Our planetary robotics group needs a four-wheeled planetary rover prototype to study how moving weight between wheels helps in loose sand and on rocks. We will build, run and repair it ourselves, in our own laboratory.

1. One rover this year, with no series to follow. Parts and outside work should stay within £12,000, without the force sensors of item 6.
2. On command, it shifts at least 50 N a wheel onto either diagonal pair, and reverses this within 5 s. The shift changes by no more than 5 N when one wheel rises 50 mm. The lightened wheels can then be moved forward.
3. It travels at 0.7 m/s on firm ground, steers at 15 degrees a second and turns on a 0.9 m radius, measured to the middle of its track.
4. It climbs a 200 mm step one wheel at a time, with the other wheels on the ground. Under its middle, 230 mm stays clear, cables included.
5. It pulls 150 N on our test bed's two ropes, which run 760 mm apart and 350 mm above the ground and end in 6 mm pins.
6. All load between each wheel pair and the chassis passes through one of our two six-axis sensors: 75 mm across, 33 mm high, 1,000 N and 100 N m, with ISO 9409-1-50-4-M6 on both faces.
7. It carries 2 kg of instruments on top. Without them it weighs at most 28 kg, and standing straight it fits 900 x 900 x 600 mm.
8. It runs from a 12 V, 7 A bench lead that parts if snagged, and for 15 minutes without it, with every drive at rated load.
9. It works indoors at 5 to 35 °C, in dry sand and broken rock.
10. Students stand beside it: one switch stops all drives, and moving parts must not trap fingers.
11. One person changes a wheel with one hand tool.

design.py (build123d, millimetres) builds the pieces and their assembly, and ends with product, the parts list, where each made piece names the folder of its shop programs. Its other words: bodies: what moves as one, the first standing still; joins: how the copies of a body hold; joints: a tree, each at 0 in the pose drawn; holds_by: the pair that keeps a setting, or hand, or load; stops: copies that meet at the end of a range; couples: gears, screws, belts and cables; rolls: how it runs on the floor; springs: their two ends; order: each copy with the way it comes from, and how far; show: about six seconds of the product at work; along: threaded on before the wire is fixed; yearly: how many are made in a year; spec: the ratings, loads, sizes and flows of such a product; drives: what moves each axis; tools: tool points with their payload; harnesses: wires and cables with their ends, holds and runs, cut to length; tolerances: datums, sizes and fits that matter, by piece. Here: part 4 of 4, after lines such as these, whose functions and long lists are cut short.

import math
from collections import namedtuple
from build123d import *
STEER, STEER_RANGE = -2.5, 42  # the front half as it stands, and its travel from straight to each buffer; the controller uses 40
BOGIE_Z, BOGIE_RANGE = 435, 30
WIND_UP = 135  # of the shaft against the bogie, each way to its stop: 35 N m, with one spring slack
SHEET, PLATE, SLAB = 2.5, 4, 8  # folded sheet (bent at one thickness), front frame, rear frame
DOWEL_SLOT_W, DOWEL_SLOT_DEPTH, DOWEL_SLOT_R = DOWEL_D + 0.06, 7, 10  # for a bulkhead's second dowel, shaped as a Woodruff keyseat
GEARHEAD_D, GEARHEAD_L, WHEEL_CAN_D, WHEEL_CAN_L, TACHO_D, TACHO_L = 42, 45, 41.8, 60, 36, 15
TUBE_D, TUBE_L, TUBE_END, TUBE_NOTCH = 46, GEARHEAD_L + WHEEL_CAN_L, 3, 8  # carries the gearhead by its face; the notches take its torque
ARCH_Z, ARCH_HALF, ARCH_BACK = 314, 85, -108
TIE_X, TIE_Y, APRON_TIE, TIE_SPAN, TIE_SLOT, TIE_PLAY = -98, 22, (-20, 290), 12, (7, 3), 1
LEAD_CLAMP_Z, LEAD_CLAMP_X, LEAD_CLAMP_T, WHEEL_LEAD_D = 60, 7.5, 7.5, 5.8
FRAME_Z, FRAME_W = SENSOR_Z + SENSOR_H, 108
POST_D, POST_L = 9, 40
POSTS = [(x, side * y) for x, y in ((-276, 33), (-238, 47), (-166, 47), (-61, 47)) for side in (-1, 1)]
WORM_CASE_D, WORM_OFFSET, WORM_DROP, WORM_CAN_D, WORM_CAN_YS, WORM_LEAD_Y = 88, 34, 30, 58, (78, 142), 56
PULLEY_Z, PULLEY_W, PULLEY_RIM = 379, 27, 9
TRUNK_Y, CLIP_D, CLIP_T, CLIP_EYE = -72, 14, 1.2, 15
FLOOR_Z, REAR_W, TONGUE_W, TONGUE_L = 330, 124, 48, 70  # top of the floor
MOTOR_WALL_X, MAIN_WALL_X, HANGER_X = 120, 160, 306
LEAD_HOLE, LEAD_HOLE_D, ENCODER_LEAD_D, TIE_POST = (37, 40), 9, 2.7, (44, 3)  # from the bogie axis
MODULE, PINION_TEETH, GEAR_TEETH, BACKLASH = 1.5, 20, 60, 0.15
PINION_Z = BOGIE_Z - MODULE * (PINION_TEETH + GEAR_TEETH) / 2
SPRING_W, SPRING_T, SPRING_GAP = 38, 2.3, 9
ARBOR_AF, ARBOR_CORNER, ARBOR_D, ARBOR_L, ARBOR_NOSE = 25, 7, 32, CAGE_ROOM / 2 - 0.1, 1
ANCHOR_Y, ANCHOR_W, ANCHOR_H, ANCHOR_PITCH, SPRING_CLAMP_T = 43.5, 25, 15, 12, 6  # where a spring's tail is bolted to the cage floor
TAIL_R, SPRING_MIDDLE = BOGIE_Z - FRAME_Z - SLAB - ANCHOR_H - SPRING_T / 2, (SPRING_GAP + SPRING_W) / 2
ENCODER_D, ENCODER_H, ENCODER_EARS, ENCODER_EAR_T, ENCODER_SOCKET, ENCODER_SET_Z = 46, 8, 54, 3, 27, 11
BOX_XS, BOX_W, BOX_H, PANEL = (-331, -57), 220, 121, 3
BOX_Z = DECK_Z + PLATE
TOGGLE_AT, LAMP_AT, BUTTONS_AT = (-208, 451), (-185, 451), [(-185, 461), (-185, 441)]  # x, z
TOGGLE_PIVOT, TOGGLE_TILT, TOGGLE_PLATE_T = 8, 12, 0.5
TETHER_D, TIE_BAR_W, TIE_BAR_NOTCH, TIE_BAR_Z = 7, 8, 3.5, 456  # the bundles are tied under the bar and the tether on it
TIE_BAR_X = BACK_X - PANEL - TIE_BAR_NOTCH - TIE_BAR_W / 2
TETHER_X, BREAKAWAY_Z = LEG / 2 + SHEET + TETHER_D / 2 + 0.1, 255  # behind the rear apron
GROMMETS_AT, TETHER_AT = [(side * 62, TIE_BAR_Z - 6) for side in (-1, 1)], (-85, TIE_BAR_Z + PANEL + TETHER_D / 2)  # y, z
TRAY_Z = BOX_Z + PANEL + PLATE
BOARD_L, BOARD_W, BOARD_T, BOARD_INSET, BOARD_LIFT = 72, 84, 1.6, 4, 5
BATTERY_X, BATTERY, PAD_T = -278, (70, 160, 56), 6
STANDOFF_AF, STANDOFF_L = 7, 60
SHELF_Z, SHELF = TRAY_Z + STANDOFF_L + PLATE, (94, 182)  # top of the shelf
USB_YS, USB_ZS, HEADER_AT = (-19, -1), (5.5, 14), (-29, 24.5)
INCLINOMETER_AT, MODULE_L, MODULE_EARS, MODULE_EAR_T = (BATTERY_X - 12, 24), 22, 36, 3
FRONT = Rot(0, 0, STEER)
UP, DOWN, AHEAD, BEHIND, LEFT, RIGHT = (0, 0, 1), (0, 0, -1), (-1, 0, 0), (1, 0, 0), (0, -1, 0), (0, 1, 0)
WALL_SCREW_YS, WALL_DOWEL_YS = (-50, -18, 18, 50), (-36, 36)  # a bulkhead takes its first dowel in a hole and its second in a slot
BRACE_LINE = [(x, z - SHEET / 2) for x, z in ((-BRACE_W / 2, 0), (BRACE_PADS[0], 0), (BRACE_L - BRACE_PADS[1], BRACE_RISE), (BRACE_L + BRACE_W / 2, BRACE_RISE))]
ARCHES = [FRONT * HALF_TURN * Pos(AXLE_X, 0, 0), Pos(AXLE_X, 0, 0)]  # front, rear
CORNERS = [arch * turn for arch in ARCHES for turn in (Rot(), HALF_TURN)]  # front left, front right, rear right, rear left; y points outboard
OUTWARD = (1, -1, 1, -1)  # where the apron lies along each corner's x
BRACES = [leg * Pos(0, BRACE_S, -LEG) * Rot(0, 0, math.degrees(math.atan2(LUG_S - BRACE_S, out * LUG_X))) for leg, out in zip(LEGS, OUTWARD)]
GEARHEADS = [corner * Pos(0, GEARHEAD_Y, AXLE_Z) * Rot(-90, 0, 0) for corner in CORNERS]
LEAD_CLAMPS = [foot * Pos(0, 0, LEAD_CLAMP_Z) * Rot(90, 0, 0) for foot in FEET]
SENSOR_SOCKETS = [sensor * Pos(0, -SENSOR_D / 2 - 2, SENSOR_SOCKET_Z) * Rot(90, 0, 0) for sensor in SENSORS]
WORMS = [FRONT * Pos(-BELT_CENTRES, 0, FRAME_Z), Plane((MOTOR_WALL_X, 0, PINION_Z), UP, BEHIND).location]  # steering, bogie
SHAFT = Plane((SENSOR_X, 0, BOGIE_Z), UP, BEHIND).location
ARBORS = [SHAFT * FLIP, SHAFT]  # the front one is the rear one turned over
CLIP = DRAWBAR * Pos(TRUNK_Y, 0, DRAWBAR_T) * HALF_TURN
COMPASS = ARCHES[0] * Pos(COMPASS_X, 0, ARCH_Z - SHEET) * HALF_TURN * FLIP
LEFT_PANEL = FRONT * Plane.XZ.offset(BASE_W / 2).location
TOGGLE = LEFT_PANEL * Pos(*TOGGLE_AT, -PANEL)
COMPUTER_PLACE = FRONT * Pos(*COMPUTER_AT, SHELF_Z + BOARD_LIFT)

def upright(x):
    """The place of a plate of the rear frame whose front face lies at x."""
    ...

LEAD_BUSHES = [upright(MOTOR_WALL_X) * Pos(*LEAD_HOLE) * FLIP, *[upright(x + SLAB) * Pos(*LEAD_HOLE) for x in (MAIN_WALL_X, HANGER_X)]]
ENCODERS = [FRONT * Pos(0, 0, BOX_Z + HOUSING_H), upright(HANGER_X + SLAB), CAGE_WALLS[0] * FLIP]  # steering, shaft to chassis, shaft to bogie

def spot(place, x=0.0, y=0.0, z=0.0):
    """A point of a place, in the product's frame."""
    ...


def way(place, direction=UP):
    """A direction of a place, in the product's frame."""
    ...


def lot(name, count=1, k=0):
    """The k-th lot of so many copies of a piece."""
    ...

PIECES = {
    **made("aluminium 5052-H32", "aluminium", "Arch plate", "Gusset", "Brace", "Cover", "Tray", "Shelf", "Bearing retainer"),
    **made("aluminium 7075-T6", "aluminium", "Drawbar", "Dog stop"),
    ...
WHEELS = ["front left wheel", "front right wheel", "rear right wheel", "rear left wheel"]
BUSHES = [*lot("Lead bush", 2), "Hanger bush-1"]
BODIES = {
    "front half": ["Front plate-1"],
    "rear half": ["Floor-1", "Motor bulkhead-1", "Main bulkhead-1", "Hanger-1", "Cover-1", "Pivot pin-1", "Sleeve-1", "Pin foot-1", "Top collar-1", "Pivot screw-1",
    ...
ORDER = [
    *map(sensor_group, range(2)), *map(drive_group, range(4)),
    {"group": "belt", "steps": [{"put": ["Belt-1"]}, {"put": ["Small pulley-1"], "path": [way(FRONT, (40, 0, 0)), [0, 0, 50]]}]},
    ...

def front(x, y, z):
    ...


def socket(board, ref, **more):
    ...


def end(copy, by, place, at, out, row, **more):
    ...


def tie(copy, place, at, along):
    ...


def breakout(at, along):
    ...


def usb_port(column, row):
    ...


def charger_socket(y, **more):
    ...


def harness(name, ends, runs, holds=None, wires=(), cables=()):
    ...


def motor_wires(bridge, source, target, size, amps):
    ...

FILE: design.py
def encoder_cable(channel, source, target, jacket, first=1):
    """It runs beside motor leads, so it is screened; the screen is crimped with the ground core at the board."""
    nets = (("+5V", "red"), ("GND", "black"), (f"A{channel}", "white"), (f"B{channel}", "brown"))
    return {"kind": f"4xAWG28 {jacket} screened flex cable", "d": ENCODER_LEAD_D, "from": source, "to": target,
            "cores": [[net, str(k + 1), str(k + first), colour, 0.02] for k, (net, colour) in enumerate(nets)]}


def wheel_harness():
    """One trunk falls from the box beside the steering axis; from its knot slack loops reach the arches, so that no lead bridges a force sensor."""
    loops = [[250, (-3, -66, 257), (-47, -52, 241), (-106, -35, 252), (-155, -16, 295)], [275, (0, -60, 255), (-45, -30, 236), (-106, 5, 248), (-155, 28, 295)],
             [440, (14, -62, 221), (35, -45, 162), (80, -15, 144), (135, 12, 174), (150, 22, 275)], [420, (16, -66, 221), (37, -60, 165), (75, -50, 150), (115, -35, 185), (145, -22, 280)]]
    sensor_loops = [[400, (-18, -75, 245), (-98, -100, 221), (-181, -125, 262), (-232, -120, 327)], [570, (10, -72, 207), (44, -77, 152), (106, -90, 140), (175, -110, 179), (210, -128, 251), (236, -125, 335)]]
    inside = [(60, 85), (70, 80), (60, 74), (60, 68)]  # to the bridge and to the encoder input
    ends, wires, cables = {}, [], []
    holds = {"wall": tie("Tie bar-1", FRONT, (TIE_BAR_X, *GROMMETS_AT[0]), BEHIND), "fan 1": breakout((-115, -52, 468), AHEAD), "fan 2": breakout((-188, -36, 470), AHEAD),
             "clip": {"by": "Clip-1", "at": spot(CLIP, z=CLIP_D / 2 + CLIP_T), "along": DOWN, "after": "Clip-1"},
             "tape": breakout((2, TRUNK_Y, 318), DOWN), "knot": breakout((2, TRUNK_Y, 300), DOWN),
             "arch": tie("Arch plate-1", ARCHES[0], (TIE_X, 0, ARCH_Z - SHEET - USB_LEAD["d"] / 2 - 0.1), BEHIND)}
    runs = [["wall", 46, "fan 1"], ["fan 1", 78, "fan 2"], ["wall", 148, [-22, -68, 428], "clip", 30, "tape"], {"via": ["tape", 18, "knot"], "cover": "tape"}]
    for k, ((length, *points), (to_bridge, to_input)) in enumerate(zip(loops, inside)):
        n, axle, channel = k + 1, k // 2 + 1, k % 2 + 1
        ends |= {f"bridge {n}": socket(f"Motor board-{axle}", f"J{channel + 1}"), f"input {n}": socket(f"Motor board-{axle}", f"J{channel + 3}"),
                 f"motor {n}": end(f"Wheel motor-{n}", "Mini-Fit 2x3", GEARHEADS[k], (0, -TACHO_D / 2, -TUBE_L - TACHO_L / 2), LEFT, BEHIND, amps=11)}  # HCS contacts
        (x0, z0), (x1, z1) = BRACE_LINE[1:3]
        holds |= {f"arch {n}": tie(f"Arch plate-{axle}", CORNERS[k], (OUTWARD[k] * TIE_X, TIE_Y, ARCH_Z - SHEET - WHEEL_LEAD_D / 2 - TIE_PLAY), (OUTWARD[k], 0, 0)),
                  f"brace {n}": tie(f"Brace-{n}", BRACES[k], ((x0 + x1) / 2, 0, (z0 + z1 - SHEET - WHEEL_LEAD_D) / 2 - TIE_PLAY), (x0 - x1, 0, z0 - z1)),
                  f"clamp {n}": {"by": f"Lead clamp-{n}", "at": spot(LEAD_CLAMPS[k], z=WHEEL_LEAD_D / 2), "along": DOWN, "after": f"Lead clamp-{n}"}}
        runs += [[f"fan {axle}", to_bridge, f"bridge {n}"], [f"fan {axle}", to_input, f"input {n}"],
                 ["knot", length, *map(list, points), f"arch {n}", 120, f"brace {n}", 130, spot(CORNERS[k], -OUTWARD[k] * 10, 138, 204), f"clamp {n}", 32, f"motor {n}"]]
        wires += motor_wires(channel, f"bridge {n}", f"motor {n}", "AWG16", 4.5)
        cables.append(encoder_cable(channel, f"input {n}", f"motor {n}", "brown", first=3))
    for k, (length, *points) in enumerate(sensor_loops):
        ends |= {f"port {k + 1}": usb_port(0, k), f"sensor {k + 1}": end(f"Force sensor socket-{k + 1}", "M8 4", SENSOR_SOCKETS[k], (0, 0, 5), UP, BEHIND)}
        runs += [["fan 1", 105 + 4 * k, f"port {k + 1}"], ["knot", length, *map(list, points), f"sensor {k + 1}"]]
        cables.append({"kind": "black flex USB cable", "d": 4, "from": f"port {k + 1}", "to": f"sensor {k + 1}", "amps": 0.2})
    ends |= {"port 3": usb_port(1, 1), "compass": end("Compass-1", "micro USB", COMPASS, (MODULE_L / 2, 0, 7), BEHIND, RIGHT)}
    runs += [["fan 1", 115, "port 3"], ["knot", 260, [-2, -63, 256], [-46, -41, 238], [-106, -15, 250], [-155, 6, 295], "arch", 38, "compass"]]
    cables.append({**USB_LEAD, "from": "port 3", "to": "compass"})
    return harness("Wheels and sensors", ends, runs, holds, wires, cables)


def joint_harness():
    """Leaves the box on the right and crosses the steering joint in a loop to the rear frame's tie post."""
    ends, wires, cables = {}, [], []
    for n in (1, 2):
        ends |= {f"bridge {n}": socket("Motor board-3", f"J{n + 1}"),
                 f"motor {n}": end(f"Worm gear case-{n}", "lead", WORMS[n - 1], (WORM_OFFSET, WORM_LEAD_Y, -WORM_DROP - WORM_CAN_D / 2), DOWN, RIGHT, pitch=3.2)}
        wires += motor_wires(n, f"bridge {n}", f"motor {n}", "AWG16", 8)
    for n, place in enumerate(ENCODERS, 1):
        ends |= {f"input {n}": socket("Motor board-3", f"J{n + 3}"), f"encoder {n}": end(f"Encoder-{n}", "JST GH 4", place, (0, ENCODER_SOCKET, ENCODER_H / 2), RIGHT, BEHIND)}
        cables.append(encoder_cable(n, f"input {n}", f"encoder {n}", "black"))
    holds = {"fan": breakout((-108, 60, 468), AHEAD), "wall": tie("Tie bar-1", FRONT, (TIE_BAR_X, GROMMETS_AT[1][0], GROMMETS_AT[1][1] + 2), BEHIND), "split": breakout((-48, 65, 446), (2, 0, -1)),
             "post": tie("Post-8", FRONT, (POSTS[-1][0] + 3, POSTS[-1][1] + POST_D / 2 + 3.5, FRAME_Z + PLATE + POST_L / 2), DOWN),
             "rear": tie("Tie post-1", upright(MOTOR_WALL_X), (TIE_POST[0], TIE_POST[1] + 7.5, 8 - STANDOFF_L), UP),
             **{name: {"by": bush, "at": spot(place, z=-SLAB / 2), "along": BEHIND, "after": bush} for name, bush, place in zip(("motor bulkhead", "bulkhead", "hanger"), BUSHES, LEAD_BUSHES)}}
    runs = [["wall", 38, "fan"], ["fan", 58, "bridge 2"], ["fan", 68, "bridge 1"], ["fan", 62, "input 1"], ["fan", 58, front(-126, 72, 463), "input 2"],
            ["fan", 68, front(-127, 70, 468), front(-113, 85, 460), "input 3"], ["wall", 29, "split"],
            ["split", 75, front(-10, 52, 438), "encoder 1"],
            ["split", 68, front(-42, 64, 418), "post", 180, front(-42, 62, 355), front(-40, 58, 295), front(-62, 56, 276), "motor 1"],
            {"via": ["split", 190, [-10, 100, 432], [28, 82, 436], "rear"], "cover": "spiral"},
            ["rear", 185, [92, 22, 450], [85, -20, 450], [52, -42, 445], [36, -56, 424], "motor 2"],
            ["rear", 70, "motor bulkhead", MAIN_WALL_X - MOTOR_WALL_X, "bulkhead"], ["bulkhead", HANGER_X - MAIN_WALL_X + 1, "hanger"],
            ["hanger", 62, [326, 26, 476], [323, 6, 481], "encoder 2"],
            ["bulkhead", 150, [175, 34, 455], [175, 35, 410], [177, 16, 380], "encoder 3"]]
    return harness("Chassis joints", ends, runs, holds, wires, cables)


def panel_harness():
    fittings = {"power": ("Button-1", BUTTONS_AT[0]), "lamp": ("Lamp-1", LAMP_AT), "halt": ("Button-2", BUTTONS_AT[1])}
    ends = {"board": socket("Power board-1", "J6"), "stop": end("Toggle switch-1", "solder", TOGGLE, (0, 0, -20), DOWN, RIGHT, pitch=10),
            **{name: end(copy, "solder", LEFT_PANEL, (*at, -15), DOWN, BEHIND, pitch=3) for name, (copy, at) in fittings.items()}}
    leads = [("ON", "power.1", "red", 0.01), ("GND", "power.2", "black", 0.01), ("VSW", "stop.1", "orange", 0.2), ("COIL", "stop.2", "yellow", 0.2), ("LAMP", "lamp.1", "white", 0.02),
             ("GND", "lamp.2", "black", 0.02), ("HALT", "halt.1", "blue", 0.01), ("GND", "halt.2", "black", 0.01)]
    runs = [["board", 85, front(-208, 0, 458), "fan"], ["fan", 34, "stop"], *[["fan", 50, name] for name in fittings]]
    return harness("Switch panel", ends, runs, {"fan": breakout((-202, -52, 456), LEFT)}, [[net, f"board.{k + 1}", to, f"AWG24 {colour}", amps] for k, (net, to, colour, amps) in enumerate(leads)])


def link(name, a, b, length, points, wires=(), cable=None):
    """A harness of one run inside the box; wires are (net, pin, pin, size and colour, amps)."""
    return harness(name, {"a": a, "b": b}, [["a", length, *[front(*p) for p in points], "b"]], wires=[[net, f"a.{i}", f"b.{j}", *rest] for net, i, j, *rest in wires],
                   cables=[{**cable, "from": "a", "to": "b"}] if cable else [])


def supply_pair(size, plus, amps):
    return [("GND", 1, 1, f"{size} silicone black", amps), (plus, 2, 2, f"{size} silicone red", amps)]


def breakaway(mate, out):
    """One half of the plug pair under the rear apron, which frees the rover from the bench and parts if the tether snags."""
    return {"by": "XT30", "mates": mate, "body": "bogie", "at": spot(ARCHES[1], TETHER_X, APRON_TIE[0], BREAKAWAY_Z), "out": out, "row": RIGHT}


def tether(to):
    return {"kind": "2x1.0 red silicone cable", "d": TETHER_D, "from": "plug", "to": to, "cores": [["+12V", "2", "2", "red", 7], ["GND", "1", "1", "black", 7]]}


BUS = [(net, k + 1, k + 1, f"AWG26 {colour}", amps) for k, (net, colour, amps) in enumerate((("VSW", "orange", 0.25), ("GND", "black", 0.25), ("SDA", "green", 0.01), ("SCL", "yellow", 0.01)))]
HEADER = [(net, k + 1, pin, f"AWG24 {colour}", amps) for k, (net, pin, colour, amps) in enumerate((  # pins 1 to 10 of the Raspberry Pi header
    ("+5V", 2, "red", 1), ("+5V", 4, "red", 1), ("GND", 6, "black", 1), ("GND", 9, "black", 1), ("SCL3", 5, "yellow", 0.01), ("SDA3", 3, "green", 0.01), ("+3V3", 1, "orange", 0.01), ("HALT", 7, "blue", 0.01)))]
USB_LEAD = {"kind": "black flex USB cable", "d": 3, "amps": 0.05}
HARNESSES = [
    link("Drive supply 1", socket("Power board-1", "J3"), socket("Motor board-2", "J1"), 115, [(-205, -8, 482)], supply_pair("AWG12", "VM1>VM", 9)),
    link("Drive supply 2", socket("Power board-1", "J4"), socket("Motor board-1", "J1"), 115, [(-162, -8, 484)], supply_pair("AWG12", "VM2>VM", 9)),
    link("Drive supply 3", socket("Power board-1", "J5"), socket("Motor board-3", "J1"), 75, [(-156, 36, 476)], supply_pair("AWG12", "VM3>VM", 16)),
    link("Bus 1", socket("Power board-1", "J8"), socket("Motor board-3", "J7"), 95, [(-160, 10, 458)], BUS),
    link("Bus 2", socket("Motor board-3", "J8"), socket("Motor board-1", "J8"), 165, [(-108, -30, 490)], BUS),
    link("Bus 3", socket("Motor board-1", "J7"), socket("Motor board-2", "J8"), 90, [(-158, -76, 456)], BUS),
    panel_harness(),
    link("Computer", socket("Power board-1", "J7"), end("Computer-1", "Dupont 2x5", COMPUTER_PLACE, (*HEADER_AT, BOARD_T + 2.5), UP, BEHIND), 175, [(-224, 34, 470), (-240, 30, 512), (-285, 6, 524)], HEADER),
    link("Inclinometer", usb_port(1, 0), end("Inclinometer-1", "micro USB", FRONT, (INCLINOMETER_AT[0] + MODULE_L / 2, INCLINOMETER_AT[1] - 6, SHELF_Z + 9), BEHIND, RIGHT), 135,
         [(-182, -8, 498), (-210, 16, 496)], cable=USB_LEAD),
    link("Charger", socket("Power board-1", "J2"), charger_socket(8, keyed="female housing"), 120, [(-205, 72, 495)], [("CHARGE", 1, 2, "AWG18 silicone red", 4.5), ("GND", 2, 1, "AWG18 silicone black", 4.5)]),
    joint_harness(),
    wheel_harness(),
    harness("Tether tail", {"charger": charger_socket(-8, keyed="male housing", fitted_in_place=True), "plug": breakaway("Tether.plug", UP)},
            [["charger", 235, front(-195, 50, 508), front(-150, 10, 520), front(-135, -60, 500), "wall", 545, [5, -125, 462], [90, -168, 455], [180, -162, 420], [258, -108, 378], [312, -55, 348], "apron",
              25, "plug"]],
            {"wall": tie("Tie bar-1", FRONT, (TIE_BAR_X, *TETHER_AT), BEHIND), "apron": tie("Arch plate-2", ARCHES[1], (TETHER_X, *APRON_TIE), DOWN)}, cables=[tether("charger")]),
    harness("Tether", {"plug": breakaway("Tether tail.plug", DOWN), "bench": {"by": "open", "body": "bogie", "at": [420, -140, 120], "out": [-0.8, 0.57, -0.19]}},
            [["plug", 305, [318, -5, 190], [325, 3, 140], [338, -68, 106], "bench"]], cables=[tether("bench")]),
    link("Battery", socket("Power board-1", "J1"), end("Battery-1", "lead", FRONT, (BATTERY_X + BATTERY[0] / 2, 54, TRAY_Z + BATTERY[2] - 12), BEHIND, RIGHT, pitch=5), 125,
         [(-192, 76, 488), (-190, 58, 476)], supply_pair("AWG8", "VB", 36)),
]

product = {
    "name": "Four-wheeled planetary rover prototype",
    "yearly": 1,
    "pieces": PIECES,
    "bodies": BODIES,
    "joins": [
        *[[f"Pivot bearing outer ring-{n + 1}", seat, "press"] for n, seat in enumerate(("Lower housing-1", "Upper housing-1"))],
        *[[f"Bogie bearing outer ring-{n + 1}", seat, "press"] for n, seat in enumerate(("Main bulkhead-1", "Hanger-1", "Cage wall-1", "Cage wall-2"))],
        *[[pin, plate, "press"] for kind, plate in (("Bulkhead dowel", "Floor-1"), ("Cage dowel", "Cage floor-1")) for pin in lot(kind, 4)],
        *[[f"Motor tube-{n}", f"Foot-{n}", "clamp"] for n in (1, 2, 3, 4)],
        *[[f"Buffer-{n}", f"Stop pin-{n}", "glue"] for n in (1, 2, 3, 4)],
        *[[f"Tyre-{n}", f"{side} rim-{n}", "press"] for n in (1, 2, 3, 4) for side in ("Outer", "Inner")],  # the air holds the beads against the flanges
        *[[wall, "Box base-1", "glue"] for wall in ("Box front-1", "Box back-1", "Switch panel-1", "Side panel-1")],  # solvent cement, in all the box
        *[[f"Corner post-{n + 1}", wall, "glue"] for n in range(4) for wall in (("Box front-1", "Box back-1")[n // 2], ("Switch panel-1", "Side panel-1")[n % 2])],
        *[[grommet, "Box back-1", "snap"] for grommet in (*lot("Grommet", 2), "Tether grommet-1")],
        *[[bush, wall, "press"] for bush, wall in zip(BUSHES, ("Motor bulkhead-1", "Main bulkhead-1", "Hanger-1"))],
        *[["Tie bar-1", wall, "glue"] for wall in ("Box back-1", "Corner post-3", "Corner post-4")],
        ["Side frame-1", "Switch panel-1", "glue"], ["Side frame-2", "Side panel-1", "glue"], ["Valance-1", "Side frame-1", "glue"], ["Valance-1", "Side frame-2", "glue"],
    ],
    "joints": [
        {"name": "steering", "type": "hinge", "on": "front half", "moves": "rear half", "at": [0, 0, PULLEY_Z + PULLEY_W / 2], "axis": UP, "range": [STEER - STEER_RANGE, STEER + STEER_RANGE]},
        {"name": "spring shaft", "type": "hinge", "on": "rear half", "moves": "spring shaft", "at": spot(SHAFT), "axis": BEHIND, "range": [-WIND_UP, WIND_UP]},  # with the bogie level; the stop rolls with it, to 165
        {"name": "bogie", "type": "hinge", "on": "rear half", "moves": "bogie", "at": spot(SHAFT), "axis": BEHIND, "range": [-BOGIE_RANGE, BOGIE_RANGE]},
        {"name": "steering pulley", "type": "hinge", "on": "front half", "moves": "steering pulley", "at": spot(WORMS[0]), "axis": UP},
        {"name": "bogie pinion", "type": "hinge", "on": "rear half", "moves": "bogie pinion", "at": spot(WORMS[1]), "axis": BEHIND},
        *[{"name": wheel, "type": "hinge", "on": ("front half", "bogie")[k // 2], "moves": wheel, "at": spot(GEARHEADS[k]), "axis": way((FRONT, Pos())[k // 2], LEFT)} for k, wheel in enumerate(WHEELS)],
        {"name": "drive switch", "type": "hinge", "on": "front half", "moves": "toggle lever", "at": spot(TOGGLE, z=TOGGLE_PIVOT), "axis": way(TOGGLE, AHEAD), "range": [0, 2 * TOGGLE_TILT],
         "holds_by": ["Toggle switch-1", "Toggle lever-1"]},
    ],
    "stops": [
        *[{"joint": "bogie", "at": side * BOGIE_RANGE, "between": [f"Cage rail-{n}", f"Buffer-{n}"]} for n, side in ((1, -1), (2, 1))],
        *[{"joint": "steering", "at": STEER + side * STEER_RANGE, "between": [f"Drawbar-{n}", f"Buffer-{n + 2}"]} for n, side in ((1, 1), (2, -1))],
        *[{"joint": "spring shaft", "at": side * WIND_UP, "between": [f"Arbor-{n}", "Dog stop-1"]} for n, side in ((1, 1), (2, -1))],
    ],
    "couples": [
        {"follows": "steering pulley", "drive": "steering", "between": ["Small pulley-1", "Large pulley-1"], "belt": "Belt-1"},
        {"follows": "bogie pinion", "drive": "spring shaft", "ratio": -GEAR_TEETH / PINION_TEETH, "between": ["Pinion-1", "Gear-1"]},
    ],
    "springs": [{"copy": f"Spiral spring-{n + 1}", "from": ["spring shaft", spot(place, -0.5, (ARBOR_AF + SPRING_T) / 2, SPRING_MIDDLE)],
                 "to": ["bogie", spot(place, -TAIL_R, 0.5 - ANCHOR_Y - ANCHOR_W / 2, SPRING_MIDDLE)]} for n, place in enumerate(ARBORS)],
    # The peaks of both worm drives are those of the 11 A limit: 18 N m at the motor, through 3:1. Buffers, dog stop and force sensors bear the 75 N m of a motor without it.
    "drives": [
        {"joint": "steering", "by": ["Worm gear case-1", "Worm motor shaft-1"], "rated": 26, "peak": 50, "speed": 15, "brake": True},  # the belt sets the rating; the brake is the self-locking worm
        {"joint": "spring shaft", "by": ["Worm gear case-2", "Worm motor shaft-2"], "rated": 35, "peak": 48, "speed": 60, "brake": True},  # rolls the bogie through the springs; its brake too is the worm
        *[{"joint": wheel, "by": [f"Wheel motor-{k + 1}", f"Wheel motor shaft-{k + 1}"], "rated": 4.5, "peak": 10, "speed": 426} for k, wheel in enumerate(WHEELS)],
    ],
    "rolls": {"along": AHEAD, "wheels": [[wheel, f"Tyre-{k + 1}"] for k, wheel in enumerate(WHEELS)]},
    "tools": [{"on": "Lid-1", "at": spot(FRONT, sum(BOX_XS) / 2, 0, BOX_Z + BOX_H), "payload_kg": 2}],
    "tolerances": dict.fromkeys(("Motor bulkhead", "Main bulkhead"), {  # the flanks of the dowel slot, from foot edge, front face and dowel hole
        "datums": [[0, FLOOR_Z - BOGIE_Z, SLAB / 2], [WALL_DOWEL_YS[0], PINION_Z - BOGIE_Z, 0], [WALL_DOWEL_YS[0], FLOOR_Z - BOGIE_Z + SLAB / 2, SLAB / 2]],
        "features": [{"at": [WALL_DOWEL_YS[1], FLOOR_Z - BOGIE_Z + DOWEL_SLOT_DEPTH / 2, (SLAB + side * DOWEL_SLOT_W) / 2], "place": 0.02} for side in (-1, 1)]}),
    "harnesses": HARNESSES,
    "order": ORDER,
    "show": [
        {"move": {"roll": 350}, "seconds": 1},
        {"move": {"spring shaft": 120, "bogie": 6}, "seconds": 0.8},
        {"move": {"steering": 32, "roll": 500}, "seconds": 1.1},
        {"move": {"spring shaft": -120, "bogie": -6}, "seconds": 1},
        {"move": {"steering": -36, "roll": 700}, "seconds": 1.4},
        {"move": {"steering": 0, "spring shaft": 0, "bogie": 0, "roll": 1000}, "seconds": 1.2},
    ],
    "spec": {"grams": 24500, "volts": 12, "size": [None, None, BOX_Z + BOX_H]},
}
